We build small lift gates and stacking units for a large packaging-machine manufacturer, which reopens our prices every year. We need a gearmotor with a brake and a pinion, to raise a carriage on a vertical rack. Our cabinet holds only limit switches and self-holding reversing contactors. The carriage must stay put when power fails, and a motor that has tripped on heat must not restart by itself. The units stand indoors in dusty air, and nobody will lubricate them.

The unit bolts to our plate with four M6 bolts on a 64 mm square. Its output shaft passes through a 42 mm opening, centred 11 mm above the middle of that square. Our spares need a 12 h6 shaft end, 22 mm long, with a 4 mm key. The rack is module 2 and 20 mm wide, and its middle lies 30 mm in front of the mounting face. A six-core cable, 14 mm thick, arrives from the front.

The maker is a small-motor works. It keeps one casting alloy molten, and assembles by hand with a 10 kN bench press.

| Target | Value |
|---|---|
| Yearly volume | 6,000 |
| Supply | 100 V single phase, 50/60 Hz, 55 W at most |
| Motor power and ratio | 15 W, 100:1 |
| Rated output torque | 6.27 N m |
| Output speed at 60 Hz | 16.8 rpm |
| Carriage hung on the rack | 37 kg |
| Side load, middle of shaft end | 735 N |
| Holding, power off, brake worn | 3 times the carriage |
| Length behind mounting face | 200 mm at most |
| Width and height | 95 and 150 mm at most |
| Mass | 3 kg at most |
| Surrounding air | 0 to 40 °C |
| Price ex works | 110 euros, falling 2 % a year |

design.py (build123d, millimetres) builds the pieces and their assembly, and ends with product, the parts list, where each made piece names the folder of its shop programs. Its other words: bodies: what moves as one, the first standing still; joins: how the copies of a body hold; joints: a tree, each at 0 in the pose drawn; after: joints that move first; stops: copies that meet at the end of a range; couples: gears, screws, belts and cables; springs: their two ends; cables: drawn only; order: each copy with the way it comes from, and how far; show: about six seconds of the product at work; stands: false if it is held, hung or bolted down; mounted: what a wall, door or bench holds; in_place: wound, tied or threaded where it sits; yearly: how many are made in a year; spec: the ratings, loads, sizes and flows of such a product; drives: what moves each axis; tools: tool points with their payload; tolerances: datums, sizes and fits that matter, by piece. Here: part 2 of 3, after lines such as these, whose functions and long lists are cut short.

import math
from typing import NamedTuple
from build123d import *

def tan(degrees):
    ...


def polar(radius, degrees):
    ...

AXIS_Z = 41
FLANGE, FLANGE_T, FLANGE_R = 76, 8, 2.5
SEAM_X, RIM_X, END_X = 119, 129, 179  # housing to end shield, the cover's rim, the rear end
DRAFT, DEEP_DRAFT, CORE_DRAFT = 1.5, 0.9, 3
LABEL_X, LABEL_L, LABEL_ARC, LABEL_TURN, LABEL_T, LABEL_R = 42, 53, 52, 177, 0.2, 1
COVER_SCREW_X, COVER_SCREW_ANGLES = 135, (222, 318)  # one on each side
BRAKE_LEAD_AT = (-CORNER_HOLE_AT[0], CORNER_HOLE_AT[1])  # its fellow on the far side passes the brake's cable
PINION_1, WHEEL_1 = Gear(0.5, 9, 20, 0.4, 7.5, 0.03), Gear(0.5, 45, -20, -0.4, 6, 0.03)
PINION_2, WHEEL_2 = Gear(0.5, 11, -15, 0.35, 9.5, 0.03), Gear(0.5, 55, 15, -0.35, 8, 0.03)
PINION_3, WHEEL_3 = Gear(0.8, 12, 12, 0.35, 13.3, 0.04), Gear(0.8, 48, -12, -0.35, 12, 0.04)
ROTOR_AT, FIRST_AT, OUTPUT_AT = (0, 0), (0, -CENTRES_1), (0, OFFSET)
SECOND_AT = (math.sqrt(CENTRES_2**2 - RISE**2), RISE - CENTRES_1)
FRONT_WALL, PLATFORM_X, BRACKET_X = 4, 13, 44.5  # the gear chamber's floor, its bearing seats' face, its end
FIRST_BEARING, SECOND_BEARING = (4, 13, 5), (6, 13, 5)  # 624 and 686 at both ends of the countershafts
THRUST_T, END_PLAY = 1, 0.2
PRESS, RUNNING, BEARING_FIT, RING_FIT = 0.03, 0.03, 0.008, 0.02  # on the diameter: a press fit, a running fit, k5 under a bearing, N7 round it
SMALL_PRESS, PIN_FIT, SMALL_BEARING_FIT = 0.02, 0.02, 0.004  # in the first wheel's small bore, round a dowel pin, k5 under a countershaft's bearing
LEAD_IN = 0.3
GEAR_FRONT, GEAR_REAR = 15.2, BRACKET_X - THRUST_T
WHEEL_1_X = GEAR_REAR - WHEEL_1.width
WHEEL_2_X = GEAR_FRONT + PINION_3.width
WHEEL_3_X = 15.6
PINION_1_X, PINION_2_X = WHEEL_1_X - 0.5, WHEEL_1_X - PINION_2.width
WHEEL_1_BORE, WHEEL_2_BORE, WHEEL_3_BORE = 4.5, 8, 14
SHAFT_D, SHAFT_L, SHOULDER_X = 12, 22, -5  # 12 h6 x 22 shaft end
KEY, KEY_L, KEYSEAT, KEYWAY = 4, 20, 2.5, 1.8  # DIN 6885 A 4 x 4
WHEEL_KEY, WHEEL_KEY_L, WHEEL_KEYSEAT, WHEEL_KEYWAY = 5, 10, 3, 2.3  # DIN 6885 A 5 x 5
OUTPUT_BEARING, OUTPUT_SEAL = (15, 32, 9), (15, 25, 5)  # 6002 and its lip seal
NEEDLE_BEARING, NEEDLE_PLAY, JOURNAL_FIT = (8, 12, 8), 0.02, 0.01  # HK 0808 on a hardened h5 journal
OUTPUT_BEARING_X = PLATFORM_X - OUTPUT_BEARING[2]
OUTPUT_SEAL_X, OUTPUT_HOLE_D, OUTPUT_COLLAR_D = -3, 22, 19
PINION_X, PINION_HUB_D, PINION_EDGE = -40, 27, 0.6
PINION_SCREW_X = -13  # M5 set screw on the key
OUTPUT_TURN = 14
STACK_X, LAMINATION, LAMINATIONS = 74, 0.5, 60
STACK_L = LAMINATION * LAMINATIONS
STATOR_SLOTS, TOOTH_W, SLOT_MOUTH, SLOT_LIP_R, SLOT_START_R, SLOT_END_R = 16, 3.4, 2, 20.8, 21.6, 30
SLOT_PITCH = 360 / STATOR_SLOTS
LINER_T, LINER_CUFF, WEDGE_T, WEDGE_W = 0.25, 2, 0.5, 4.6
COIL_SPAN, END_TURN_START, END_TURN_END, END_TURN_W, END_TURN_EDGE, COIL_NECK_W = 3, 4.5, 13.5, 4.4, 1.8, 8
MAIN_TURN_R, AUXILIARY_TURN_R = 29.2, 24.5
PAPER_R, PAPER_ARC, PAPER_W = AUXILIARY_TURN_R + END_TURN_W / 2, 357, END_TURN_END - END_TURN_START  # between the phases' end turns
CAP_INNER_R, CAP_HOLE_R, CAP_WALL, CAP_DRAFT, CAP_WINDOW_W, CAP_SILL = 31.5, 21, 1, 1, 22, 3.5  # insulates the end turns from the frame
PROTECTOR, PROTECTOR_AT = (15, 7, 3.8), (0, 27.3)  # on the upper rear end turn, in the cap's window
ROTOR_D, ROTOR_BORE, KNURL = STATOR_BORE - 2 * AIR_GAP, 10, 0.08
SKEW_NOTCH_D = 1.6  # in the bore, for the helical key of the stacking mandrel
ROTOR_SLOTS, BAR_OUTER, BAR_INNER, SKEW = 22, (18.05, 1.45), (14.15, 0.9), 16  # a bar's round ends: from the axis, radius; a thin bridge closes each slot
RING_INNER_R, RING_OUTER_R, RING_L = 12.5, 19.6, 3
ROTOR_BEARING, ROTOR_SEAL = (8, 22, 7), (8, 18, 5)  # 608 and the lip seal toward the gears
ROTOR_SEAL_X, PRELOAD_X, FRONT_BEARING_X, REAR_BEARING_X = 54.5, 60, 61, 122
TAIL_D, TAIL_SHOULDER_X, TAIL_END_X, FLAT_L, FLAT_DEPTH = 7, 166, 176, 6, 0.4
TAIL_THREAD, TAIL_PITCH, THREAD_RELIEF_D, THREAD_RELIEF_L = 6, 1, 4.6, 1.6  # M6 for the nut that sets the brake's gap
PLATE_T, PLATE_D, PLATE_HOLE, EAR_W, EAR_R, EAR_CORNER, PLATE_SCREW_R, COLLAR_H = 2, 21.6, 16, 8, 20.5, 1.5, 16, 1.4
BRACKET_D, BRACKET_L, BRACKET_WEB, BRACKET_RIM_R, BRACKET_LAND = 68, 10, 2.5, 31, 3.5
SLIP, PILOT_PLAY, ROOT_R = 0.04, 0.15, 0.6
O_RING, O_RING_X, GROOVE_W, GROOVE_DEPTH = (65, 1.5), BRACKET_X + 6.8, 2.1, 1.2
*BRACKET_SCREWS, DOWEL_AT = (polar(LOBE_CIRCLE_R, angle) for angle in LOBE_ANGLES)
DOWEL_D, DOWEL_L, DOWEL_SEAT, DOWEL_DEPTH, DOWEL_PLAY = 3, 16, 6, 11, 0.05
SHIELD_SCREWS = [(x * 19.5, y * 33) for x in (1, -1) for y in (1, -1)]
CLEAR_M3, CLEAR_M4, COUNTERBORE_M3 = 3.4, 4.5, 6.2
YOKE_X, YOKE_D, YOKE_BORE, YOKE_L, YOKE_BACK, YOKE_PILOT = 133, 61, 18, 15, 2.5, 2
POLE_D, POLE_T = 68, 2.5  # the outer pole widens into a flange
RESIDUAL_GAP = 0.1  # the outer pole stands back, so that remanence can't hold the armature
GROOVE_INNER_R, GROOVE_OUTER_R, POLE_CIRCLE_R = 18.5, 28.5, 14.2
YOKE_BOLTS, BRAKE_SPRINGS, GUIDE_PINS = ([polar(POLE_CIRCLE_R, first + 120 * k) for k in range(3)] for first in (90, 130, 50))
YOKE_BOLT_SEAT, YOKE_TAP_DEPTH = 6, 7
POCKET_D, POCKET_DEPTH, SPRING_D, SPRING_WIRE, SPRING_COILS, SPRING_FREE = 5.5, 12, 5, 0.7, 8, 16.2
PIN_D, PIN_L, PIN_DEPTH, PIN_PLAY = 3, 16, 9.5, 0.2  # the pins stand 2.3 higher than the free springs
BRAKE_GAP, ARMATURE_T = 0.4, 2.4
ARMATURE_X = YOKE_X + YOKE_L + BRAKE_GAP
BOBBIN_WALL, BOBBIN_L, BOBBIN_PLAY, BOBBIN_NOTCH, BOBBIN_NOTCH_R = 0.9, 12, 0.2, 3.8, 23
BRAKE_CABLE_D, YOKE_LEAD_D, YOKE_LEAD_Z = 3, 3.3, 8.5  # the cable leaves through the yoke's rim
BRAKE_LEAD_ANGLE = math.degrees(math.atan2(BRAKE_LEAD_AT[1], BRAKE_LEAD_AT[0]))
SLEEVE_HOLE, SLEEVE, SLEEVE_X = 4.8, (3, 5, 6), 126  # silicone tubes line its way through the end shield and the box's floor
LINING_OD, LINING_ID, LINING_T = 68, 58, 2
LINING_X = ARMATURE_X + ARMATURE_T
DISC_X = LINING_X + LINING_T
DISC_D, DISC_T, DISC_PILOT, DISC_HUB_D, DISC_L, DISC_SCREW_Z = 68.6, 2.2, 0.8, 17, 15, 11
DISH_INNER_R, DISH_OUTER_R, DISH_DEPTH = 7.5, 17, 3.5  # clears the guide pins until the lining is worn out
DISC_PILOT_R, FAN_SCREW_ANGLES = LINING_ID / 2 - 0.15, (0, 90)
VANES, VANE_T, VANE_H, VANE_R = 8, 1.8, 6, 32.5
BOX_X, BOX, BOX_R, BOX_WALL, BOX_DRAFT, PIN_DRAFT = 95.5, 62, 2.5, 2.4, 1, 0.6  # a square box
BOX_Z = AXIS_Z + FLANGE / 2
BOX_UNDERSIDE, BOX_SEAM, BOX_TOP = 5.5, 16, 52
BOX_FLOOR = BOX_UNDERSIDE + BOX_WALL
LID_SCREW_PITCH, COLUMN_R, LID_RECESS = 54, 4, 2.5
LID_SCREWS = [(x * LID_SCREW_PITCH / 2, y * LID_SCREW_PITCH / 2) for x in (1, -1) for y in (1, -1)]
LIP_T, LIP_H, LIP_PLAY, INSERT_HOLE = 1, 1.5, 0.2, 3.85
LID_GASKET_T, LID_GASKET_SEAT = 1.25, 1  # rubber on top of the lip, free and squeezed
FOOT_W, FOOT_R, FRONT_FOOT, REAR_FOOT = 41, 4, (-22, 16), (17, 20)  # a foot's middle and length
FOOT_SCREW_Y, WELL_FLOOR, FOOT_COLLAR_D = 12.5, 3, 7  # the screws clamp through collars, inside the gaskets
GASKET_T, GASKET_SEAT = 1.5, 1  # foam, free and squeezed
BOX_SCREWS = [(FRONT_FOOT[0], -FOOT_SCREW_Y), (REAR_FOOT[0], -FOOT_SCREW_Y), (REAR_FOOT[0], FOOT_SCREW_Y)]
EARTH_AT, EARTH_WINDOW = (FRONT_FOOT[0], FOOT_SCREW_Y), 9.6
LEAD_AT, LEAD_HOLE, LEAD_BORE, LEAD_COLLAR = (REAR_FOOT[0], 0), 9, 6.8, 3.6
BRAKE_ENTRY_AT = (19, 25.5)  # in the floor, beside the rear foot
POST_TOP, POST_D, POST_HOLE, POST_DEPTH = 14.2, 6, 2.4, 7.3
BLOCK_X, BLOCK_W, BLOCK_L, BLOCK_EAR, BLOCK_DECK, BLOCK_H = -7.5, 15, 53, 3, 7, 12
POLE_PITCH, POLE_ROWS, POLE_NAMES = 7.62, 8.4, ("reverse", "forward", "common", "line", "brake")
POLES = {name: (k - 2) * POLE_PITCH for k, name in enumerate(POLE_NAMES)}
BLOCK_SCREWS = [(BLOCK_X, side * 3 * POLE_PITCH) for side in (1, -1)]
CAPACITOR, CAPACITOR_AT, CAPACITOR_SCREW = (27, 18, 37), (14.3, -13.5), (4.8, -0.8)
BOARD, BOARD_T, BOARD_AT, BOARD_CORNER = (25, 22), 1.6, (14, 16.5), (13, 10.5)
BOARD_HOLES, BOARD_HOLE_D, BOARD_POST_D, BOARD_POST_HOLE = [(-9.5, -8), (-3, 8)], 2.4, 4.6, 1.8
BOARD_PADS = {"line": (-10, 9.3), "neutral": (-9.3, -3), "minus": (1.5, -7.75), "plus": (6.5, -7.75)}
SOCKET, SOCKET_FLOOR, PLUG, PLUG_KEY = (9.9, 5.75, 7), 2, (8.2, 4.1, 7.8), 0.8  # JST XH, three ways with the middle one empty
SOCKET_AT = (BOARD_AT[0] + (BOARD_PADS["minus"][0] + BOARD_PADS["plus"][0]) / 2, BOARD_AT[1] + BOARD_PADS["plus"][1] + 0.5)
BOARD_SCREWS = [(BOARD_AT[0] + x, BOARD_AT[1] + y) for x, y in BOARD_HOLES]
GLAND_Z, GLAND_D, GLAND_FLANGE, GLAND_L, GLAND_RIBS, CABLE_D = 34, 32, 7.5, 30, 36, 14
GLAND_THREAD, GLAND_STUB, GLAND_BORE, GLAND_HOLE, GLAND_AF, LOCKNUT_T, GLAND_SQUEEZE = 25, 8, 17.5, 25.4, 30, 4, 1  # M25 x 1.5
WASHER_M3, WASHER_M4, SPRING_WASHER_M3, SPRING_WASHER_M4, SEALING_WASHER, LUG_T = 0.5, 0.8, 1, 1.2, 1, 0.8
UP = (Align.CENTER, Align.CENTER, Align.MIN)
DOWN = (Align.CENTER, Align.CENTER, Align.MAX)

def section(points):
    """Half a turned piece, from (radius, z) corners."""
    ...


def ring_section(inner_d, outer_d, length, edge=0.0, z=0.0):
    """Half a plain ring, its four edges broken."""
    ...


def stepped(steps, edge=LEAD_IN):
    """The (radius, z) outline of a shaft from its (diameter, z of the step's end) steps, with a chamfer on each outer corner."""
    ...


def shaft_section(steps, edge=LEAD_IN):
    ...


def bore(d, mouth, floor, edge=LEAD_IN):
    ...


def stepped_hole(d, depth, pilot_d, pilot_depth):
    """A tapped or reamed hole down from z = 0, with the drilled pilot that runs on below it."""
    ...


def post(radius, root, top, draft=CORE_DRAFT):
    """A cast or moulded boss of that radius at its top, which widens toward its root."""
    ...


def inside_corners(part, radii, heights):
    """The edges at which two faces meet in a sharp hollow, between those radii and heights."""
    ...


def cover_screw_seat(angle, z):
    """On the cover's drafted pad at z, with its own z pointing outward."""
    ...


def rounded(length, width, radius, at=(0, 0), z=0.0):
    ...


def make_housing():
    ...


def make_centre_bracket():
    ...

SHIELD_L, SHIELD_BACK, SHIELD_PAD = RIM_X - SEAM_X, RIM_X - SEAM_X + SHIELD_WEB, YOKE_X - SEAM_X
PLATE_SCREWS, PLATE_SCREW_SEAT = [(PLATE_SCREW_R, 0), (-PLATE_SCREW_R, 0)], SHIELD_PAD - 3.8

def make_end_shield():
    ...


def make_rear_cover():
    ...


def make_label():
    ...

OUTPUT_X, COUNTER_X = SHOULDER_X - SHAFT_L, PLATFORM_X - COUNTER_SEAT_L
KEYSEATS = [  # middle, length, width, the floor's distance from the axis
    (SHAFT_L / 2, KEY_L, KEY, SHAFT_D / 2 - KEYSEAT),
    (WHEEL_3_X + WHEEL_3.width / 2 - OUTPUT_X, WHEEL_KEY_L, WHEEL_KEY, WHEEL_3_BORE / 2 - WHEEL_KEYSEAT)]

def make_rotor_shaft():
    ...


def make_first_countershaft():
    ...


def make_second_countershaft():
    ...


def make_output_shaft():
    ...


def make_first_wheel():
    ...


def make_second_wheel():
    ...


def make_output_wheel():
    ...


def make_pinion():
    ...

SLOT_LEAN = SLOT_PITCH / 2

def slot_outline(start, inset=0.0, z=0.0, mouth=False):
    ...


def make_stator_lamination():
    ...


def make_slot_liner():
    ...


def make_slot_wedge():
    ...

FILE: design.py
def coil(turn_r):
    """One coil from slot 0 to slot 3, about the stack's middle; its end turns lie at that radius."""
    cuff, start, end = (STACK_L / 2 + z for z in (LINER_CUFF, END_TURN_START, END_TURN_END))
    bar = lambda z: slot_outline(SLOT_START_R + WEDGE_T, LINER_T, z)
    inner, outer, half = turn_r - END_TURN_W / 2 + 0.05, turn_r + END_TURN_W / 2 - 0.1, COIL_NECK_W / 2
    overrun, corner = math.degrees(math.atan((half + 0.2) / inner)), math.sqrt(outer**2 - half**2)
    with BuildPart() as side:
        extrude(bar(0), cuff, dir=(0, 0, 1))
        with BuildSketch(Plane.XY.offset(start)) as neck:
            with BuildLine():
                Polyline((corner, -half), (inner, -half), (inner, half), (corner, half))
                ThreePointArc((corner, half), (outer, 0), (corner, -half))
            make_face()
        extrude(amount=(end - start) / 2, dir=(0, 0, 1))
        loft([bar(cuff), neck.sketch], ruled=True)
    with BuildPart() as wound:
        with BuildSketch(Plane.XZ.rotated((0, 0, -overrun))):
            with Locations((turn_r, (start + end) / 2 + 0.1)):
                RectangleRounded(END_TURN_W, end - start - 0.2, END_TURN_EDGE)
        revolve(axis=Axis.Z, revolution_arc=COIL_SPAN * SLOT_PITCH + 2 * overrun)
        with PolarLocations(0, 2, angular_range=2 * COIL_SPAN * SLOT_PITCH):
            add(side.part)
        mirror(about=Plane.XY)
    return wound.part


def make_main_coil():
    return coil(MAIN_TURN_R)


def make_auxiliary_coil():
    return coil(AUXILIARY_TURN_R)


def make_phase_paper():
    with BuildPart() as paper:
        revolve(ring_section(2 * PAPER_R, 2 * (PAPER_R + LINER_T), PAPER_W), Axis.Z, PAPER_ARC)
    return paper.part


def cap_room():
    with BuildPart() as room:
        add(post(CAP_INNER_R, 0, END_TURN_END, CAP_DRAFT))
        fillet(room.edges().filter_by(GeomType.CIRCLE).sort_by(Axis.Z)[-1], 0.8)
        add(post(CAP_HOLE_R, END_TURN_END, END_TURN_END + CAP_WALL, CAP_DRAFT))
    return room.part


def make_winding_cap():
    """Its rim stands on the stack; the window passes the leads and the protector."""
    with BuildPart() as cap:
        add(post(CAP_INNER_R + CAP_WALL, 0, END_TURN_END + CAP_WALL, CAP_DRAFT))
        fillet(cap.edges().filter_by(GeomType.CIRCLE).sort_by(Axis.Z)[-1], 0.8 + CAP_WALL)
        add(cap_room(), mode=Mode.SUBTRACT)
        with BuildSketch(Plane.XY.offset(CAP_SILL)):
            with Locations((0, CAP_INNER_R)):
                Rectangle(CAP_WINDOW_W, CAP_INNER_R)
        extrude(amount=END_TURN_END, taper=-CORE_DRAFT, mode=Mode.SUBTRACT)
    return cap.part


BAR_LEAN = math.degrees(math.asin((BAR_OUTER[1] - BAR_INNER[1]) / (BAR_OUTER[0] - BAR_INNER[0])))


def bar_outline(inset=0.0):
    """A rotor slot on +x, with parallel teeth between the slots."""
    (far, large), (near, small) = ((r, size - inset) for r, size in (BAR_OUTER, BAR_INNER))
    (x1, y1), (x0, y0) = polar(large, 90 + BAR_LEAN), polar(small, 90 + BAR_LEAN)
    with BuildSketch() as slot:
        with BuildLine():
            Line((near + x0, y0), (far + x1, y1))
            ThreePointArc((far + x1, y1), (far + large, 0), (far + x1, -y1))
            Line((far + x1, -y1), (near + x0, -y0))
            ThreePointArc((near + x0, -y0), (near - small, 0), (near + x0, y0))
        make_face()
    return slot.sketch


def make_rotor_lamination():
    slot = bar_outline()
    with BuildPart() as lamination:
        with BuildSketch():
            Circle(ROTOR_D / 2)
            Circle(ROTOR_BORE / 2, mode=Mode.SUBTRACT)
            with Locations((ROTOR_BORE / 2, 0)):
                Circle(SKEW_NOTCH_D / 2, mode=Mode.SUBTRACT)
            with PolarLocations(0, ROTOR_SLOTS):
                add(slot, mode=Mode.SUBTRACT)
        extrude(amount=LAMINATION)
    return lamination.part


def cage_bar():
    return Solid.extrude_linear_with_rotation(bar_outline(0.02).face(), (0, 0, 0), (0, 0, STACK_L), SKEW)


def end_ring_section(z, way):
    lean = RING_L * tan(5)
    return section([(RING_INNER_R, z), (RING_OUTER_R, z), (RING_OUTER_R - lean, z + way * RING_L), (RING_INNER_R + lean, z + way * RING_L)])


def make_rotor_cage():
    bar = cage_bar()
    with BuildPart() as cage:
        revolve(end_ring_section(0, -1), Axis.Z)
        revolve(end_ring_section(STACK_L, 1), Axis.Z)
        with PolarLocations(0, ROTOR_SLOTS):
            add(bar)
    return cage.part


def make_bearing_plate():
    """Clamps the rear bearing's outer ring; its ears have drawn and tapped collars."""
    with BuildPart() as plate:
        with BuildSketch():
            Circle(PLATE_D / 2)
            RectangleRounded(2 * EAR_R, EAR_W, EAR_CORNER)
        extrude(amount=PLATE_T)
        with Locations(*PLATE_SCREWS):
            Cylinder((3 + PLATE_T) / 2, PLATE_T + COLLAR_H, align=UP)
            Cylinder(3 / 2, PLATE_T + COLLAR_H, align=UP, mode=Mode.SUBTRACT)
        Hole(PLATE_HOLE / 2)
    return plate.part


# ================================================================ brake
OUTER_POLE_Z = YOKE_L - RESIDUAL_GAP
YOKE_STEPS = [(YOKE_D, YOKE_L - POLE_T), (POLE_D, OUTER_POLE_Z)]
YOKE_LEAD_SEAT = Rot(0, 0, BRAKE_LEAD_ANGLE) * Pos(YOKE_D / 2, 0, YOKE_LEAD_Z) * Rot(0, 90, 0)


def make_brake_yoke():
    b = YOKE_BORE / 2
    with BuildPart() as yoke:
        revolve(section([(b, LEAD_IN), (b + LEAD_IN, 0), *stepped(YOKE_STEPS), (GROOVE_OUTER_R, OUTER_POLE_Z), (GROOVE_INNER_R, YOKE_L),
                         (b + LEAD_IN, YOKE_L), (b, YOKE_L - LEAD_IN)]), Axis.Z)
        revolve(ring_section(2 * GROOVE_INNER_R, 2 * GROOVE_OUTER_R, YOKE_L, z=YOKE_BACK), Axis.Z, mode=Mode.SUBTRACT)
        with Locations(*[(*at, YOKE_L) for at in YOKE_BOLTS]):
            CounterBoreHole(CLEAR_M3 / 2, COUNTERBORE_M3 / 2, YOKE_L - YOKE_BOLT_SEAT, YOKE_L)
        with Locations(*[(*at, YOKE_L) for at in BRAKE_SPRINGS]):
            Cylinder(POCKET_D / 2, POCKET_DEPTH, align=DOWN, mode=Mode.SUBTRACT)
        with Locations(*[(*at, YOKE_L) for at in GUIDE_PINS]):
            add(stepped_hole(PIN_D - PIN_FIT, PIN_DEPTH, PIN_D - 0.2, YOKE_L), mode=Mode.SUBTRACT)
        with Locations(YOKE_LEAD_SEAT):
            Cylinder(YOKE_LEAD_D / 2, YOKE_D / 2 - GROOVE_OUTER_R + 1, align=DOWN, mode=Mode.SUBTRACT)
    return yoke.part


BOBBIN_INNER_R, BOBBIN_OUTER_R = GROOVE_INNER_R + BOBBIN_PLAY, GROOVE_OUTER_R - BOBBIN_PLAY
BOBBIN_LEAN = 0.15


def make_coil_bobbin():
    r0, r1, wall = BOBBIN_INNER_R, BOBBIN_OUTER_R, BOBBIN_WALL
    with BuildPart() as bobbin:
        revolve(section([(r0, 0), (r1, 0), (r1, wall), (r0 + wall + BOBBIN_LEAN, wall + BOBBIN_LEAN), (r0 + wall + BOBBIN_LEAN, BOBBIN_L - wall - BOBBIN_LEAN),
                         (r1, BOBBIN_L - wall), (r1, BOBBIN_L), (r0 + BOBBIN_LEAN, BOBBIN_L)]), Axis.Z)
        # the winding's start comes up through a notch in the flange
        with BuildSketch():
            with Locations((0, BOBBIN_NOTCH_R + 2.5)):
                SlotOverall(BOBBIN_NOTCH + 5, BOBBIN_NOTCH, rotation=90)
        extrude(amount=2 * wall, mode=Mode.SUBTRACT)
    return bobbin.part


def make_brake_coil():
    inset = BOBBIN_WALL + BOBBIN_LEAN
    with BuildPart() as winding:
        revolve(ring_section(2 * (BOBBIN_INNER_R + inset), 2 * BOBBIN_OUTER_R - 0.6, BOBBIN_L - 2 * inset, z=inset), Axis.Z)
    return winding.part


def make_armature():
    with BuildPart() as armature:
        revolve(ring_section(YOKE_BORE, POLE_D, ARMATURE_T), Axis.Z)
        with Locations(*GUIDE_PINS):
            Hole((PIN_D + PIN_PLAY) / 2)
    return armature.part


def make_brake_spring():
    """The room that the coil spring takes when fitted."""
    with BuildPart() as spring:
        revolve(ring_section(SPRING_D - 2 * SPRING_WIRE, SPRING_D, POCKET_DEPTH + BRAKE_GAP), Axis.Z)
    return spring.part


def make_brake_lining():
    with BuildPart() as lining:
        revolve(ring_section(LINING_ID, LINING_OD, LINING_T), Axis.Z)
    return lining.part


def fan_body(stock=0.0):
    """Dished disc, hub and vanes; stock lies on the lining's seat."""
    hub, pilot, face, crown = DISC_HUB_D / 2, DISC_PILOT_R, -DISC_PILOT - stock, DISH_DEPTH + DISC_T
    deep = DISH_DEPTH - face
    dish = [(DISH_INNER_R - deep * tan(5), face), (DISH_INNER_R, DISH_DEPTH), (DISH_OUTER_R, DISH_DEPTH), (DISH_OUTER_R + deep * tan(25), face)]
    front = [(0, face), (pilot + stock, face), (pilot + 1.1 * stock, -stock), (DISC_D / 2, -stock)]
    back = [(DISC_D / 2 - 0.1, DISC_T), (DISH_OUTER_R + 3.5, DISC_T), (DISH_OUTER_R + 1.5, crown), (hub + 0.3, crown), (hub, DISC_L), (0, DISC_L)]
    with BuildPart() as fan:
        revolve(section([*front, *back]), Axis.Z)
        with BuildSketch(Plane.XY.offset(DISC_T - 0.5)):
            with PolarLocations((hub + VANE_R) / 2 - 1, VANES, start_angle=180 / VANES):
                RectangleRounded(VANE_R - hub + 2, VANE_T + 0.4, 0.8)
        extrude(amount=VANE_H + 0.5, taper=2)
        revolve(section(dish), Axis.Z, mode=Mode.SUBTRACT)
        fillet(inside_corners(fan.part, (0, DISC_D / 2), (1, DISC_L)), ROOT_R)
    return fan.part


def make_fan_disc():
    with BuildPart() as fan:
        add(fan_body())
        add(bore(TAIL_D, -DISC_PILOT, DISC_L), mode=Mode.SUBTRACT)
        with Locations(*[Rot(0, 0, angle) * Pos(0, 0, DISC_SCREW_Z) * Rot(0, 90, 0) for angle in FAN_SCREW_ANGLES]):
            Cylinder(4 / 2, DISC_HUB_D, align=UP, mode=Mode.SUBTRACT)
    return fan.part


# ================================================================ terminal box
def box_outline(z, inset=0.0, columns=False):
    """The box at height z; it is widest at the seam. Inside, the corners are left to the screws' columns."""
    lean = abs(z - BOX_SEAM) * tan(BOX_DRAFT)
    with BuildSketch(Plane.XY.offset(z)) as outline:
        size = BOX - 2 * (inset + lean)
        if columns:
            Rectangle(size, size)
            reach = COLUMN_R + lean + inset - BOX_WALL
            with Locations(*[(x * (1 + 10 / LID_SCREW_PITCH), y * (1 + 10 / LID_SCREW_PITCH)) for x, y in LID_SCREWS]):
                RectangleRounded(2 * reach + 10, 2 * reach + 10, reach - 0.5, mode=Mode.SUBTRACT)
        else:
            RectangleRounded(size, size, BOX_R)
    return outline.sketch


def foot_outline(foot, z, inset=0.0):
    inset += (BOX_UNDERSIDE - z) * tan(BOX_DRAFT)
    return rounded(foot[1] - 2 * inset, FOOT_W - 2 * inset, FOOT_R - inset, (foot[0], 0), z)


def base_room(grow=0.0):
    with BuildPart() as room:
        loft([box_outline(z, BOX_WALL - grow, True) for z in (BOX_FLOOR - grow, BOX_SEAM)], ruled=True)
        for foot in (FRONT_FOOT, REAR_FOOT):
            loft([foot_outline(foot, z, BOX_WALL - grow) for z in (WELL_FLOOR - grow, BOX_FLOOR + 0.5)], ruled=True)
    return room.part


def make_box_base():
    with BuildPart() as lip:
        extrude(box_outline(BOX_SEAM, BOX_WALL - LIP_T, True), LIP_H)
        extrude(box_outline(BOX_SEAM, BOX_WALL, True), LIP_H, mode=Mode.SUBTRACT)
    with BuildPart() as base:
        loft([box_outline(z) for z in (BOX_UNDERSIDE, BOX_SEAM)], ruled=True)
        fillet(base.faces().sort_by(Axis.Z)[0].edges(), 1)
        for foot in (FRONT_FOOT, REAR_FOOT):
            loft([foot_outline(foot, z) for z in (GASKET_SEAT, BOX_UNDERSIDE + 0.5)], ruled=True)
        with Locations(*BOX_SCREWS):
            add(post(FOOT_COLLAR_D / 2, GASKET_SEAT + 0.5, 0))
        add(base_room(), mode=Mode.SUBTRACT)
        add(lip.part)
        # a collar leads the wires through the housing's wall and locates the box
        with Locations(LEAD_AT):
            add(post(LEAD_HOLE / 2 - 0.15, GASKET_SEAT + 0.5, -LEAD_COLLAR, BOX_DRAFT))
            add(post(LEAD_BORE / 2 - 0.1, WELL_FLOOR, -LEAD_COLLAR, BOX_DRAFT), mode=Mode.SUBTRACT)
        for places, d, hole in (([*BLOCK_SCREWS, CAPACITOR_SCREW], POST_D, POST_HOLE), (BOARD_SCREWS, BOARD_POST_D, BOARD_POST_HOLE)):
            with Locations(*places):
                add(post(d / 2, BOX_FLOOR - 0.5, POST_TOP, BOX_DRAFT))
                add(post(hole / 2, POST_TOP, POST_TOP - POST_DEPTH, PIN_DRAFT), mode=Mode.SUBTRACT)
        with Locations(*LID_SCREWS):
            add(post(INSERT_HOLE / 2, BOX_SEAM, BOX_FLOOR, PIN_DRAFT), mode=Mode.SUBTRACT)
        with Locations(*BOX_SCREWS):
            add(post(CLEAR_M3 / 2, WELL_FLOOR, 0, BOX_DRAFT), mode=Mode.SUBTRACT)
        with Locations(EARTH_AT):
            add(post(EARTH_WINDOW / 2, WELL_FLOOR, 0, BOX_DRAFT), mode=Mode.SUBTRACT)
        with Locations(BRAKE_ENTRY_AT):
            add(post(SLEEVE_HOLE / 2, BOX_FLOOR, BOX_UNDERSIDE, BOX_DRAFT), mode=Mode.SUBTRACT)
    return base.part


GLAND_SEAT = Pos(-BOX / 2 + (GLAND_Z - BOX_SEAM) * tan(BOX_DRAFT), 0, GLAND_Z) * Rot(0, BOX_DRAFT - 90, 0)


def lid_room(grow=0.0):
    with BuildPart() as room:
        loft([box_outline(z, BOX_WALL - grow, True) for z in (BOX_SEAM, BOX_TOP - BOX_WALL + grow)], ruled=True)
        extrude(box_outline(BOX_SEAM, BOX_WALL - LIP_T - LIP_PLAY - grow, True), LIP_H + LID_GASKET_SEAT)
    return room.part


def lid_shell():
    seat = BOX_TOP - LID_RECESS
    with BuildPart() as lid:
        loft([box_outline(z) for z in (BOX_SEAM, BOX_TOP)], ruled=True)
        fillet(lid.faces().sort_by(Axis.Z)[-1].edges(), 1)
        add(lid_room(), mode=Mode.SUBTRACT)
        with BuildSketch(Plane.XY.offset(seat)):
            with GridLocations(LID_SCREW_PITCH + 6, LID_SCREW_PITCH + 6, 2, 2):
                RectangleRounded(12.4, 12.4, 3.2)
        extrude(amount=LID_RECESS, taper=-15, mode=Mode.SUBTRACT)
        with Locations(*LID_SCREWS):
            add(post(CLEAR_M3 / 2, BOX_SEAM, seat, PIN_DRAFT), mode=Mode.SUBTRACT)
    return lid.part


def make_box_lid():
    with BuildPart() as lid:
        add(lid_shell())
        with Locations(GLAND_SEAT):
            add(post(GLAND_HOLE / 2, 1, -BOX_WALL - 1, CORE_DRAFT), mode=Mode.SUBTRACT)
    return lid.part


def make_box_gasket():
    with BuildPart() as gasket:
        with BuildSketch():
            RectangleRounded(FRONT_FOOT[1], FOOT_W, FOOT_R)
            Circle(LEAD_HOLE / 2, mode=Mode.SUBTRACT)
            with GridLocations(0, 2 * FOOT_SCREW_Y, 1, 2):
                Circle(EARTH_WINDOW / 2, mode=Mode.SUBTRACT)
        extrude(amount=GASKET_T)
    return gasket.part


def make_lid_gasket():
    """It lies in the lid's rebate, inside the screws."""
    with BuildPart() as gasket:
        extrude(box_outline(BOX_SEAM, BOX_WALL - LIP_T - LIP_PLAY, True), LID_GASKET_T)
        extrude(box_outline(BOX_SEAM, BOX_WALL, True), LID_GASKET_T, mode=Mode.SUBTRACT)
    return gasket.part


def board_outline():
    x, y = BOARD[0] / 2, BOARD[1] / 2
    return [(-x, -y), (x, -y), (x, y - BOARD_CORNER[1]), (x - BOARD_CORNER[0], y), (-x, y)]


def make_rectifier_board():
    with BuildPart() as board:
        with BuildSketch():
            Polygon(*board_outline(), align=None)
            with Locations(*BOARD_HOLES):
                Circle(BOARD_HOLE_D / 2, mode=Mode.SUBTRACT)
        extrude(amount=BOARD_T)
    return board.part


# ================================================================ bought parts
def make_ring(inner_d, outer_d, length, edge=0.0):
    with BuildPart() as ring:
        revolve(ring_section(inner_d, outer_d, length, edge), Axis.Z)
    return ring.part


def ball_track(size, play=0.0):
    """The room that a bearing's balls sweep."""
    with BuildSketch(Plane.XZ) as track:
        with Locations(((size[0] + size[1]) / 4, size[2] / 2)):
            Circle(0.14 * (size[1] - size[0]) + play)
    return track.sketch


def make_inner_ring(size, shoulder_d, edge=0.3):
    with BuildPart() as ring:
        revolve(ring_section(size[0], shoulder_d, size[2], edge), Axis.Z)
        revolve(ball_track(size, 0.02), Axis.Z, mode=Mode.SUBTRACT)
    return ring.part


def make_outer_ring(size, shoulder_d):
    """With its balls and its two shields, which stand back from the faces."""
    r, shield, width = size[1] / 2, shoulder_d / 2 + 0.1, size[2]
    lip = r - (size[1] - size[0]) / 9
    with BuildPart() as ring:
        revolve(section([(shield, 0.3), (lip, 0.3), (lip, 0), (r - 0.3, 0), (r, 0.3), (r, width - 0.3), (r - 0.3, width), (lip, width), (lip, width - 0.3), (shield, width - 0.3)]), Axis.Z)
        revolve(ball_track(size), Axis.Z)
    return ring.part


def make_lip_seal(size):
    """Its back lies on z = 0, and its main lip faces the grease at +z."""
    shaft, r, width = size[0] / 2, size[1] / 2 + 0.08, size[2]
    with BuildPart() as seal:
        revolve(section([(shaft - 0.05, 0), (r - 0.4, 0), (r, 0.6), (r, width - 0.6), (r - 0.4, width), (r - 1.3, width), (r - 1.3, 1.2), (shaft + 1.5, 1.2), (shaft + 1.2, 2.6),
                         (shaft + 1.7, 3.2), (shaft + 1.7, width - 0.6), (shaft + 0.6, width - 0.6), (shaft - 0.15, width - 1.4), (shaft + 0.6, 1.2)]), Axis.Z)
    return seal.part


def make_o_ring():
    with BuildPart() as ring:
        Torus((O_RING[0] + O_RING[1]) / 2, O_RING[1] / 2)
    return ring.part


def make_wave_washer():
    """Three waves, 2 high when free; drawn a little into what they press on."""
    gap, t, count = FRONT_BEARING_X - PRELOAD_X, 0.25, 24
    height = lambda k: (gap - t) / 2 + ((gap - t) / 2 + 0.15) * math.cos(6 * math.pi * k / count)
    rim = lambda r: Edge.make_spline([Vector(*polar(r, 360 * k / count), height(k)) for k in range(count)], periodic=True)
    with BuildPart() as washer:
        extrude(Face.make_surface_from_curves(rim(8.6), rim(10.8)), t, dir=(0, 0, 1))
    return washer.part


def make_spring_washer(inner_d, outer_d, t):
    with BuildPart() as washer:
        revolve(ring_section(inner_d, outer_d, t), Axis.Z, 352)
    return washer.part


def shank(d, length):
    return [(d / 2, 0), (d / 2, 0.12 * d - length), (0.38 * d, -length), (0, -length)]


def make_socket_screw(d, length):
    head, key = {3: (5.5, 2.5), 4: (7, 3)}[d]
    with BuildPart() as screw:
        revolve(section([(0, d), (0.45 * head, d), (head / 2, 0.9 * d), (head / 2, 0), *shank(d, length)]), Axis.Z)
        with BuildSketch(Plane.XY.offset(d)):
            RegularPolygon(key / 2, 6, major_radius=False)
        extrude(amount=-0.55 * d, mode=Mode.SUBTRACT)
    return screw.part


def make_button_screw(length):
    """ISO 7380, M4."""
    with BuildPart() as screw:
        with BuildSketch(Plane.XZ):
            with BuildLine():
                Polyline((3.8, 0.35), (3.8, 0), *shank(4, length), (0, 2.2), (1.55, 2.2))
                RadiusArc((1.55, 2.2), (3.8, 0.35), 4)
            make_face()
        revolve(axis=Axis.Z)
        with BuildSketch(Plane.XY.offset(2.2)):
            RegularPolygon(2.5 / 2, 6, major_radius=False)
        extrude(amount=-1.5, mode=Mode.SUBTRACT)
    return screw.part


def make_gap_nut():
    """ISO 7040, M6."""
    with BuildPart() as nut:
        with BuildSketch():
            RegularPolygon(10 / 2, 6, major_radius=False)
        extrude(amount=5.2)
        revolve(section([(0, 0), (5, 0), (5.8, 0.6), (5.8, 4.6), (5, 5.2), (0, 5.2)]), Axis.Z, mode=Mode.INTERSECT)
        revolve(section([(0, 5.2), (4.7, 5.2), (4.7, 6.3), (4, 7), (0, 7)]), Axis.Z)
        Hole(TAIL_THREAD / 2)
    return nut.part


def make_pan_screw(d, length):
    head, high = {2.2: (4.2, 1.8), 2.9: (5.5, 2.4), 3: (5.6, 2.4), 4: (8, 3.1)}[d]
    tip = shank(d, length) if d in (3, 4) else [(d / 2, 0), (d / 2, 0.8 * d - length), (0.1 * d, -length), (0, -length)]
    with BuildPart() as screw:
        with BuildSketch(Plane.XZ) as half:
            Polygon((0, high), (head / 2, high), (head / 2, 0), *tip, align=None)
            fillet(half.vertices().filter_by(lambda v: v.X > 0.1 and v.Y > 0.1), 0.55 * high)
        revolve(axis=Axis.Z)
        for plane in (Plane.XZ, Plane.YZ):
            with BuildSketch(plane):
                Polygon((-0.28 * head, high), (-0.08 * head, 0.3 * high), (0.08 * head, 0.3 * high), (0.28 * head, high), align=None)
            extrude(amount=0.11 * d, both=True, mode=Mode.SUBTRACT)
    return screw.part


def make_set_screw(d, length):
    with BuildPart() as screw:
        revolve(section([(0, 0), *shank(d, length)]), Axis.Z)
        with BuildSketch():
            RegularPolygon(d / 4, 6, major_radius=False)
        extrude(amount=-0.39 * length, mode=Mode.SUBTRACT)
    return screw.part


def make_dowel(d, length):
    with BuildPart() as dowel:
        revolve(shaft_section([(d, length)], d / 10), Axis.Z)
    return dowel.part


def make_key(length, width=KEY):
    with BuildPart() as key:
        with BuildSketch(Plane.YZ):
            SlotOverall(length, width, rotation=90)
        extrude(amount=width)
    return key.part


def make_insert():
    with BuildPart() as insert:
        revolve(ring_section(3, 4, 5, z=-5), Axis.Z)
    return insert.part


def make_thermal_protector():
    with BuildPart() as protector:
        Box(*PROTECTOR, align=UP)
        fillet(protector.edges().filter_by(Axis.X), 1)
    return protector.part


def make_earth_lug():
    """A ring terminal, its barrel bent upright."""
    with BuildPart() as lug:
        revolve(ring_section(4.3, 8, LUG_T), Axis.Z)
        with Locations((0, -3.9, 0)):
            Box(3, 1.4, LUG_T, align=UP)
        with Locations((0, -4.3, 0)):
            Box(3, 0.5, 5, align=UP)
        with Locations((0, -5.8, 4)):
            Cylinder(1.7, 5, align=UP)
    return lug.part


TERMINALS = [(row * POLE_ROWS / 2, y) for row in (-1, 1) for y in POLES.values()]


def make_terminal_block():
    with BuildPart() as block:
        extrude(rounded(BLOCK_W, BLOCK_L, 1.5), BLOCK_EAR)
        Box(BLOCK_W, len(POLES) * POLE_PITCH + 1.4, BLOCK_H, align=UP)
        with Locations(*[(0, y, BLOCK_DECK - 0.8) for y in POLES.values()]):
            Box(BLOCK_W, POLE_PITCH - 1.4, BLOCK_H, align=UP, mode=Mode.SUBTRACT)
            Box(BLOCK_W - 1, POLE_PITCH - 1.8, 0.8, align=UP)
        with Locations(*[(*at, BLOCK_DECK) for at in TERMINALS]):
            Cylinder(3 / 2, BLOCK_DECK - 1, align=DOWN, mode=Mode.SUBTRACT)
        with Locations(*[(0, y) for _, y in BLOCK_SCREWS]):
            Hole(3.2 / 2)
    return block.part


def make_capacitor():
    ear = (CAPACITOR_SCREW[0] - CAPACITOR_AT[0], CAPACITOR_SCREW[1] - CAPACITOR_AT[1])
    with BuildPart() as capacitor:
        extrude(rounded(*CAPACITOR[:2], 1.5), CAPACITOR[2])
        fillet(capacitor.faces().sort_by(Axis.Z)[-1].edges(), 1)
        with BuildSketch(Plane.XY.offset(POST_TOP - BOX_FLOOR)):
            with Locations((ear[0], ear[1] - 3)):
                SlotOverall(13, 7, rotation=90)
            with Locations(ear):
                Circle(3.2 / 2, mode=Mode.SUBTRACT)
        extrude(amount=BLOCK_EAR)
    return capacitor.part


def plug_outline(z=0.0, grip=0.0):
    """Two ribs on one side key the plug."""
    with BuildSketch(Plane.XY.offset(z)) as outline:
        Rectangle(PLUG[0] + grip, PLUG[1] + grip)
        with Locations(*[(side * PLUG[0] / 3, -PLUG[1] / 2) for side in (1, -1)]):
            Rectangle(PLUG_KEY, SOCKET[1] - PLUG[1] + 0.2)
    return outline.sketch


def make_brake_socket():
    with BuildPart() as socket:
        Box(*SOCKET, align=UP)
        extrude(plug_outline(SOCKET_FLOOR), SOCKET[2], mode=Mode.SUBTRACT)
    return socket.part


def make_brake_plug():
    with BuildPart() as plug:
        extrude(plug_outline(grip=PRESS), PLUG[2])
        with Locations((0, 0, PLUG[2])):
            Box(SOCKET[0], PLUG[1], 1, align=DOWN)
    return plug.part


def make_gland_body():
    """Its flange bears on z = 0, with the entry thread below and the clamping fingers above."""
    r, way = GLAND_D / 2 + 0.3, GLAND_BORE / 2
    with BuildPart() as body:
        revolve(section([(way, -GLAND_STUB), (GLAND_THREAD / 2 - 0.8, -GLAND_STUB), (GLAND_THREAD / 2, 0.8 - GLAND_STUB), (GLAND_THREAD / 2, 0), (r, 0), (r, GLAND_FLANGE - 0.8),
                         (r - 0.8, GLAND_FLANGE), (12.5, GLAND_FLANGE), (12.5, 19), (11, 19), (10.5, GLAND_L - 3), (9.5, GLAND_L - 3), (9.5, 14), (way, 14)]), Axis.Z)
        with Locations((0, 0, 2)):
            with PolarLocations(GLAND_AF / 2 + 1.3, 6, start_angle=30):
                Box(2.6, GLAND_D, GLAND_FLANGE, align=UP, mode=Mode.SUBTRACT)
    return body.part


def make_gland_seal():
    """At its free length; the cap squeezes it, and so closes it on the cable."""
    with BuildPart() as seal:
        revolve(ring_section(CABLE_D, 19, GLAND_L - 17 + GLAND_SQUEEZE, z=14), Axis.Z)
    return seal.part


def make_gland_cap():
    r, start = GLAND_D / 2, GLAND_FLANGE + 1
    with BuildPart() as cap:
        with BuildSketch(Plane.XZ) as half:
            Polygon((12.5, start), (r, start), (r, 17), (r - 1.6, GLAND_L), (CABLE_D / 2 + 0.4, GLAND_L), (CABLE_D / 2 + 0.4, GLAND_L - 3), (12.5, GLAND_L - 3), align=None)
            fillet(half.vertices().group_by(Axis.Y)[-1].sort_by(Axis.X)[-1], 1.5)
        revolve(axis=Axis.Z)
        with BuildPart(mode=Mode.PRIVATE) as flute:
            with BuildSketch(Plane.XZ):
                Polygon((r - 0.45, start + 2), (r + 1, start + 2), (r + 1, GLAND_L), (r - 2.05, GLAND_L), (r - 0.45, 17), align=None)
            extrude(amount=0.5, both=True)
        with PolarLocations(0, GLAND_RIBS, start_angle=5):
            add(flute.part, mode=Mode.SUBTRACT)
    return cap.part


def make_locknut():
    with BuildPart() as nut:
        with BuildSketch():
            RegularPolygon(GLAND_AF / 2, 6, major_radius=False, rotation=90)
            Circle(GLAND_THREAD / 2, mode=Mode.SUBTRACT)
        extrude(amount=LOCKNUT_T)
    return nut.part


# ================================================================ places
def along(x, at=(0, 0), turn=0.0):
    """On a line parallel to the motor's axis, with the piece's z pointing to the rear."""
    return Location(Plane((x, at[0], AXIS_Z + at[1]), x_dir=(0, 1, 0), z_dir=(1, 0, 0))) * Rot(0, 0, turn)

def in_box(at=(0, 0), z=0.0):
    return Pos(BOX_X + at[0], at[1], BOX_Z + z)


def meshing_turn(pinion, pinion_at, pinion_x, wheel, wheel_at, wheel_x, wheel_turn):
    """The angle at which a pinion's teeth stand in its wheel's gaps."""
    line = math.degrees(math.atan2(wheel_at[1] - pinion_at[1], wheel_at[0] - pinion_at[0]))
    return (line + (180 - (wheel_turn - line - 180) * wheel.teeth) / pinion.teeth - pinion.twist * (wheel_x - pinion_x)) % (360 / pinion.teeth)


SECOND_TURN = meshing_turn(PINION_3, SECOND_AT, GEAR_FRONT, WHEEL_3, OUTPUT_AT, WHEEL_3_X, OUTPUT_TURN)
FIRST_TURN = meshing_turn(PINION_2, FIRST_AT, PINION_2_X, WHEEL_2, SECOND_AT, WHEEL_2_X, SECOND_TURN)
ROTOR_TURN = meshing_turn(PINION_1, ROTOR_AT, PINION_1_X, WHEEL_1, FIRST_AT, WHEEL_1_X, FIRST_TURN)
FLIP = Rot(180, 0, 0)
OUTWARD = Rot(0, 90, 0)
STACK_MIDDLE, WINDING_END_X = STACK_X + STACK_L / 2, STACK_X + STACK_L + END_TURN_END
MAIN_COILS = [SLOT_PITCH * 4 * k for k in range(4)]
STATOR_TURN = -1.5 * SLOT_PITCH + 90
PAPER_TURN = STATOR_TURN - SLOT_LEAN + (360 - PAPER_ARC) / 2  # its ends meet between two main coils
COVER_SCREW_SEATS = [along(RIM_X) * cover_screw_seat(angle, COVER_SCREW_X - RIM_X) for angle in COVER_SCREW_ANGLES]
FAN_SCREW_SEATS = [along(DISC_X + DISC_SCREW_Z, turn=ROTOR_TURN + angle) * Pos(TAIL_D / 2 - FLAT_DEPTH + 6, 0, 0) * OUTWARD for angle in FAN_SCREW_ANGLES]
PINION_SCREW_SEAT = along(PINION_SCREW_X, OUTPUT_AT, OUTPUT_TURN) * Pos(SHAFT_D / 2 - KEYSEAT + KEY + 6, 0, 0) * OUTWARD
GLAND_PLACE = in_box() * GLAND_SEAT
DECK_Z, BOARD_TOP, ENTRY_SLEEVE_Z = POST_TOP + BLOCK_DECK, POST_TOP + BOARD_T, BOX_UNDERSIDE - 2

if __name__ == "__main__":
    stator_lamination, rotor_lamination = make_stator_lamination(), make_rotor_lamination()
    slot_liner, slot_wedge, main_coil, auxiliary_coil = make_slot_liner(), make_slot_wedge(), make_main_coil(), make_auxiliary_coil()
    phase_paper, winding_cap, brake_spring, box_gasket, sleeve = make_phase_paper(), make_winding_cap(), make_brake_spring(), make_box_gasket(), make_ring(*SLEEVE)
    inner_624, outer_624 = make_inner_ring(FIRST_BEARING, 6.9, 0.2), make_outer_ring(FIRST_BEARING, 6.9)
    inner_686, outer_686 = make_inner_ring(SECOND_BEARING, 8.2, 0.15), make_outer_ring(SECOND_BEARING, 8.2)
    inner_608, outer_608 = make_inner_ring(ROTOR_BEARING, 12.5), make_outer_ring(ROTOR_BEARING, 12.5)
    case_screw, yoke_bolt, guide_pin, fan_screw = make_socket_screw(4, 20), make_socket_screw(3, 12), make_dowel(PIN_D, PIN_L), make_set_screw(4, 6)
    plate_screw, cover_screw, box_screw, lid_screw, terminal_screw = (make_pan_screw(*size) for size in ((3, 12), (4, 12), (3, 8), (3, 40), (3, 5)))
    post_screw, board_screw, bracket_screw, insert = make_pan_screw(2.9, 9.5), make_pan_screw(2.2, 6.5), make_button_screw(20), make_insert()
    washer_m3, washer_m4, sealing_washer = make_ring(3.2, 7, WASHER_M3), make_ring(4.3, 9, WASHER_M4), make_ring(4.2, 7.9, SEALING_WASHER)
    spring_m3, spring_m4 = make_spring_washer(3.1, 5.6, SPRING_WASHER_M3), make_spring_washer(4.1, 7, SPRING_WASHER_M4)
    assembly = Compound(children=[
        along(0) * make_housing(),  # Housing-1
        along(BRACKET_X) * make_centre_bracket(),  # Centre bracket-1
        along(SEAM_X) * make_end_shield(),  # End shield-1
        along(RIM_X) * make_rear_cover(),  # Rear cover-1
        along(LABEL_X, turn=LABEL_TURN - LABEL_ARC / 2) * make_label(),  # Label-1
        along(O_RING_X) * make_o_ring(),  # O-ring-1
        along(BRACKET_X + DOWEL_SEAT - DOWEL_L, DOWEL_AT) * make_dowel(DOWEL_D, DOWEL_L),  # Dowel-1
        *[along(BRACKET_X + BRACKET_L, at) * sealing_washer for at in BRACKET_SCREWS],  # Sealing washer
        *[along(BRACKET_X + BRACKET_L + SEALING_WASHER, at) * bracket_screw for at in BRACKET_SCREWS],  # Bracket screw
        *[seat * washer_m4 for seat in COVER_SCREW_SEATS],  # Washer M4
        *[seat * Pos(0, 0, WASHER_M4) * spring_m4 for seat in COVER_SCREW_SEATS],  # Spring washer M4
        *[seat * Pos(0, 0, WASHER_M4 + SPRING_WASHER_M4) * cover_screw for seat in COVER_SCREW_SEATS],  # Cover screw
        *[along(SEAM_X + SHIELD_BACK, at) * spring_m4 for at in SHIELD_SCREWS],  # Spring washer M4
        *[along(SEAM_X + SHIELD_BACK + SPRING_WASHER_M4, at) * case_screw for at in SHIELD_SCREWS],  # Shield screw
        # output
        along(OUTPUT_X, OUTPUT_AT, OUTPUT_TURN) * make_output_shaft(),  # Output shaft-1
        along(WHEEL_3_X, OUTPUT_AT, OUTPUT_TURN) * make_output_wheel(),  # Output wheel-1
        along(PINION_X, OUTPUT_AT, OUTPUT_TURN) * make_pinion(),  # Pinion-1
        along(OUTPUT_X + KEYSEATS[0][0], OUTPUT_AT, OUTPUT_TURN) * Pos(SHAFT_D / 2 - KEYSEAT, 0, 0) * make_key(KEY_L),  # Output key-1
        along(OUTPUT_X + KEYSEATS[1][0], OUTPUT_AT, OUTPUT_TURN) * Pos(WHEEL_3_BORE / 2 - WHEEL_KEYSEAT, 0, 0) * make_key(WHEEL_KEY_L, WHEEL_KEY),  # Wheel key-1
        PINION_SCREW_SEAT * make_set_screw(5, 6),  # Pinion set screw-1
        along(OUTPUT_BEARING_X, OUTPUT_AT) * make_inner_ring(OUTPUT_BEARING, 20.4),  # Output bearing inner ring-1
        along(OUTPUT_BEARING_X, OUTPUT_AT) * make_outer_ring(OUTPUT_BEARING, 20.4),  # Output bearing outer ring-1
        along(OUTPUT_SEAL_X, OUTPUT_AT) * make_lip_seal(OUTPUT_SEAL),  # Output seal-1
        along(GEAR_REAR, OUTPUT_AT) * make_ring(NEEDLE_BEARING[0] + 0.1, 14, THRUST_T),  # Large thrust washer-1
        along(BRACKET_X + END_PLAY, OUTPUT_AT) * make_ring(NEEDLE_BEARING[0] + NEEDLE_PLAY, *NEEDLE_BEARING[1:], 0.4),  # Needle bearing-1
        # countershafts
        along(COUNTER_X, SECOND_AT, SECOND_TURN) * make_second_countershaft(),  # Second countershaft-1
        along(WHEEL_2_X, SECOND_AT, SECOND_TURN) * make_second_wheel(),  # Second wheel-1
        along(COUNTER_X, FIRST_AT, FIRST_TURN) * make_first_countershaft(),  # First countershaft-1
        along(WHEEL_1_X, FIRST_AT, FIRST_TURN) * make_first_wheel(),  # First wheel-1
        along(GEAR_REAR, FIRST_AT) * make_ring(FIRST_BEARING[0] + 0.1, 8, THRUST_T),  # Small thrust washer-1
        *[along(x, FIRST_AT) * inner_624 for x in (COUNTER_X, BRACKET_X)],  # First bearing inner ring
        *[along(x, FIRST_AT) * outer_624 for x in (COUNTER_X, BRACKET_X)],  # First bearing outer ring
        *[along(x, SECOND_AT) * inner_686 for x in (COUNTER_X, BRACKET_X)],  # Second bearing inner ring
        *[along(x, SECOND_AT) * outer_686 for x in (COUNTER_X, BRACKET_X)],  # Second bearing outer ring
        # stator
        *[along(STACK_X + k * LAMINATION, turn=STATOR_TURN) * stator_lamination for k in range(LAMINATIONS)],  # Stator lamination
        *[along(STACK_X - LINER_CUFF, turn=STATOR_TURN + k * SLOT_PITCH) * slot_liner for k in range(STATOR_SLOTS)],  # Slot liner
        *[along(STACK_MIDDLE, turn=STATOR_TURN + k * SLOT_PITCH) * Pos(SLOT_START_R, 0, 0) * OUTWARD * slot_wedge for k in range(STATOR_SLOTS)],  # Slot wedge
        *[along(STACK_MIDDLE, turn=STATOR_TURN + angle) * main_coil for angle in MAIN_COILS],  # Main coil
        *[along(STACK_MIDDLE, turn=STATOR_TURN + angle + 2 * SLOT_PITCH) * auxiliary_coil for angle in MAIN_COILS],  # Auxiliary coil
        *[along(x, turn=PAPER_TURN) * phase_paper for x in (STACK_X - END_TURN_END, WINDING_END_X - PAPER_W)],  # Phase paper
        along(STACK_X) * Rot(0, 180, 0) * winding_cap,  # Winding cap-1
        along(STACK_X + STACK_L) * winding_cap,  # Winding cap-2
        along(WINDING_END_X, PROTECTOR_AT) * make_thermal_protector(),  # Thermal protector-1
        # rotor
        along(PINION_1_X, turn=ROTOR_TURN) * make_rotor_shaft(),  # Rotor shaft-1
        *[along(STACK_X + k * LAMINATION, turn=SKEW * (k + 0.5) / LAMINATIONS) * rotor_lamination for k in range(LAMINATIONS)],  # Rotor lamination
        along(STACK_X) * make_rotor_cage(),  # Rotor cage-1
        *[along(x) * inner_608 for x in (FRONT_BEARING_X, REAR_BEARING_X)],  # Rotor bearing inner ring
        *[along(x) * outer_608 for x in (FRONT_BEARING_X, REAR_BEARING_X)],  # Rotor bearing outer ring
        along(ROTOR_SEAL_X + ROTOR_SEAL[2]) * FLIP * make_lip_seal(ROTOR_SEAL),  # Rotor seal-1
        along(PRELOAD_X) * make_wave_washer(),  # Wave washer-1
        along(REAR_BEARING_X) * FLIP * make_bearing_plate(),  # Bearing plate-1
        *[along(SEAM_X + PLATE_SCREW_SEAT, at) * spring_m3 for at in PLATE_SCREWS],  # Spring washer M3
        *[along(SEAM_X + PLATE_SCREW_SEAT + SPRING_WASHER_M3, at) * plate_screw for at in PLATE_SCREWS],  # Plate screw
        # brake
        along(YOKE_X) * make_brake_yoke(),  # Brake yoke-1
        along(YOKE_X + YOKE_BACK, turn=BRAKE_LEAD_ANGLE - 90) * make_coil_bobbin(),  # Coil bobbin-1
        along(YOKE_X + YOKE_BACK) * make_brake_coil(),  # Brake coil-1
        along(SLEEVE_X, BRAKE_LEAD_AT) * sleeve,  # Lead sleeve-1
        in_box(BRAKE_ENTRY_AT, ENTRY_SLEEVE_Z) * sleeve,  # Lead sleeve-2
        *[along(YOKE_X + YOKE_BOLT_SEAT, at) * spring_m3 for at in YOKE_BOLTS],  # Spring washer M3
        *[along(YOKE_X + YOKE_BOLT_SEAT + SPRING_WASHER_M3, at) * yoke_bolt for at in YOKE_BOLTS],  # Yoke bolt
        *[along(YOKE_X + YOKE_L - PIN_DEPTH, at) * guide_pin for at in GUIDE_PINS],  # Guide pin
        *[along(YOKE_X + YOKE_L - POCKET_DEPTH, at) * brake_spring for at in BRAKE_SPRINGS],  # Brake spring
        along(ARMATURE_X) * make_armature(),  # Armature-1
        along(LINING_X) * make_brake_lining(),  # Brake lining-1
        along(DISC_X, turn=ROTOR_TURN) * make_fan_disc(),  # Fan disc-1
        *[seat * fan_screw for seat in FAN_SCREW_SEATS],  # Fan set screw
        along(DISC_X + DISC_L, turn=ROTOR_TURN) * make_gap_nut(),  # Gap nut-1
        # terminal box
        in_box() * make_box_base(),  # Box base-1
        in_box() * make_box_lid(),  # Box lid-1
        in_box(z=LIP_H + LID_GASKET_SEAT - LID_GASKET_T) * make_lid_gasket(),  # Lid gasket-1
        *[in_box((foot[0], 0)) * box_gasket for foot in (FRONT_FOOT, REAR_FOOT)],  # Box gasket
        *[in_box(at, WELL_FLOOR) * washer_m3 for at in BOX_SCREWS],  # Washer M3
        *[in_box(at, WELL_FLOOR + WASHER_M3) * spring_m3 for at in BOX_SCREWS],  # Spring washer M3
        *[in_box(at, WELL_FLOOR + WASHER_M3 + SPRING_WASHER_M3) * box_screw for at in BOX_SCREWS],  # Box screw
        in_box(EARTH_AT) * make_earth_lug(),  # Earth lug-1
        in_box(EARTH_AT, LUG_T) * spring_m4,  # Spring washer M4-7
        in_box(EARTH_AT, LUG_T + SPRING_WASHER_M4) * make_pan_screw(4, 6),  # Earth screw-1
        *[in_box(at, BOX_SEAM) * insert for at in LID_SCREWS],  # Insert
        *[in_box(at, BOX_TOP - LID_RECESS) * spring_m3 for at in LID_SCREWS],  # Spring washer M3
        *[in_box(at, BOX_TOP - LID_RECESS + SPRING_WASHER_M3) * lid_screw for at in LID_SCREWS],  # Lid screw
        in_box((BLOCK_X, 0), POST_TOP) * make_terminal_block(),  # Terminal block-1
        *[in_box((BLOCK_X + x, y), DECK_Z) * terminal_screw for x, y in TERMINALS],  # Terminal screw
        in_box(CAPACITOR_AT, BOX_FLOOR) * make_capacitor(),  # Run capacitor-1
        *[in_box(at, POST_TOP + BLOCK_EAR) * post_screw for at in (*BLOCK_SCREWS, CAPACITOR_SCREW)],  # Post screw
        in_box(BOARD_AT, POST_TOP) * make_rectifier_board(),  # Rectifier board-1
        *[in_box(at, BOARD_TOP) * board_screw for at in BOARD_SCREWS],  # Board screw
        in_box(SOCKET_AT, BOARD_TOP) * make_brake_socket(),  # Brake socket-1
        in_box(SOCKET_AT, BOARD_TOP + SOCKET_FLOOR) * make_brake_plug(),  # Brake plug-1
        GLAND_PLACE * make_gland_body(),  # Gland body-1
        GLAND_PLACE * make_gland_seal(),  # Gland seal-1
        GLAND_PLACE * make_gland_cap(),  # Gland cap-1
        GLAND_PLACE * Pos(0, 0, -BOX_WALL - LOCKNUT_T) * make_locknut(),  # Gland locknut-1
    ])


# ================================================================ product
def copies(name, count, first=1):
    return [f"{name}-{k}" for k in range(first, first + count)]


def place(x, at=(0, 0)):
    return [x, at[0], AXIS_Z + at[1]]


def lead(d, colour, *corners):
    """A wire in the terminal box's coordinates, its corners rounded to a little over three diameters."""
    points = [Vector(BOX_X + x, y, BOX_Z + z) for x, y, z in corners]
    ways = [(b - a).normalized() for a, b in zip(points, points[1:])]
    through = [(points[0], ways[0])]
    for corner, before, after in zip(points[1:], ways, ways[1:]):
        reach = 3.2 * d * tan(before.get_angle(after) / 2)
        through += [(corner - before * reach, before), (corner + after * reach, after)]
    through.append((points[-1], ways[-1]))
    return wire(d, f"{colour} plastic", *through)


def to_terminal(pole, height, aside=0.0):
    """Down to the inner screw of a pole."""
    x, y = BLOCK_X + POLE_ROWS / 2, POLES[pole] + aside
    return (x, y, height), (x, y, DECK_Z + 2.4)


def from_pad(name, height):
    x, y = BOARD_AT[0] + BOARD_PADS[name][0], BOARD_AT[1] + BOARD_PADS[name][1]
    return (x, y, BOARD_TOP), (x, y, height)


def from_winding(dx, y, height):
    return (LEAD_AT[0] + dx, y, MAIN_TURN_R + END_TURN_W / 2 - FLANGE / 2 - 0.2), (LEAD_AT[0] + dx, y, height)


def from_protector(dx, y, height):
    """Over the end turn's edge and up the collar."""
    start = PROTECTOR_AT[1] + PROTECTOR[1] / 2 - FLANGE / 2
    return (WINDING_END_X + 1.2 - BOX_X, y, start), (LEAD_AT[0] + dx, y, start + 2.7), (LEAD_AT[0] + dx, y, height)


def to_plug(name, aside, height):
    """One core of the brake's cable, from the sheath's end."""
    x, y = BRAKE_ENTRY_AT[0] + aside, BRAKE_ENTRY_AT[1]
    way = BOARD_AT[0] + BOARD_PADS[name][0]
    return (x, y, BOARD_TOP), (x, y, height), (way, SOCKET_AT[1], height), (way, SOCKET_AT[1], BOARD_TOP + SOCKET_FLOOR + PLUG[2])


def wire(d, finish, *stations):
    return {"d": d, "finish": finish, "through": [["frame", list(point), list(Vector(way).normalized())] for point, way in stations]}


def core(colour, start, lane, pole=None):
    """A core of the supply cable. It makes a full loop, 70 mm in all, which lets the lid be lifted and laid aside; the earth's is the longest."""
    at = lambda x, y, z: (BOX_X + x, y, BOX_Z + z)
    end = POLES[pole] if pole else (POLES["line"] + POLES["brake"]) / 2
    x, z, shift = LOOP_AT[0], LOOP_AT[1], (end - lane) / 3
    lean = shift / (math.pi * LOOP_R / 2)
    loop = [(at(SHEATH_END, start[0], GLAND_Z + start[1]), REAR), (at(x, lane, z - LOOP_R), (1, lean, 0)), (at(x + LOOP_R, lane + shift, z), (0, lean, 1)),
            (at(x, end - shift, z + LOOP_R), (-1, lean, 0)), (at(x - LOOP_R, end, z), (0, 0, -1)), (at(x - LOOP_R, end, DECK_Z + CORE_D / 2 + LOOP_R), (0, 0, -1))]
    last = (at(x, end, DECK_Z + CORE_D / 2), REAR) if pole else (at(EARTH_AT[0], LUG_Y, 9), (0, 0, -1))
    return wire(CORE_D, f"{colour} plastic", *loop, last)


def brake_cable():
    """Out of the yoke's rim, forward through the end shield's far corner, and up into the box."""
    x, radial = YOKE_X + YOKE_LEAD_Z, (0, *polar(1, BRAKE_LEAD_ANGLE))
    bend = math.hypot(*BRAKE_LEAD_AT) - YOKE_D / 2 - 1
    entry = lambda z: (BOX_X + BRAKE_ENTRY_AT[0], BRAKE_ENTRY_AT[1], BOX_Z + z)
    return wire(BRAKE_CABLE_D, "black rubber", *((place(x, polar(r, BRAKE_LEAD_ANGLE)), radial) for r in (BOBBIN_OUTER_R - 0.3, YOKE_D / 2 + 1)),
                *((place(x, BRAKE_LEAD_AT), FRONT) for x in (x - bend, SLEEVE_X)), (entry(ENTRY_SLEEVE_Z), ABOVE), (entry(BOARD_TOP), ABOVE))
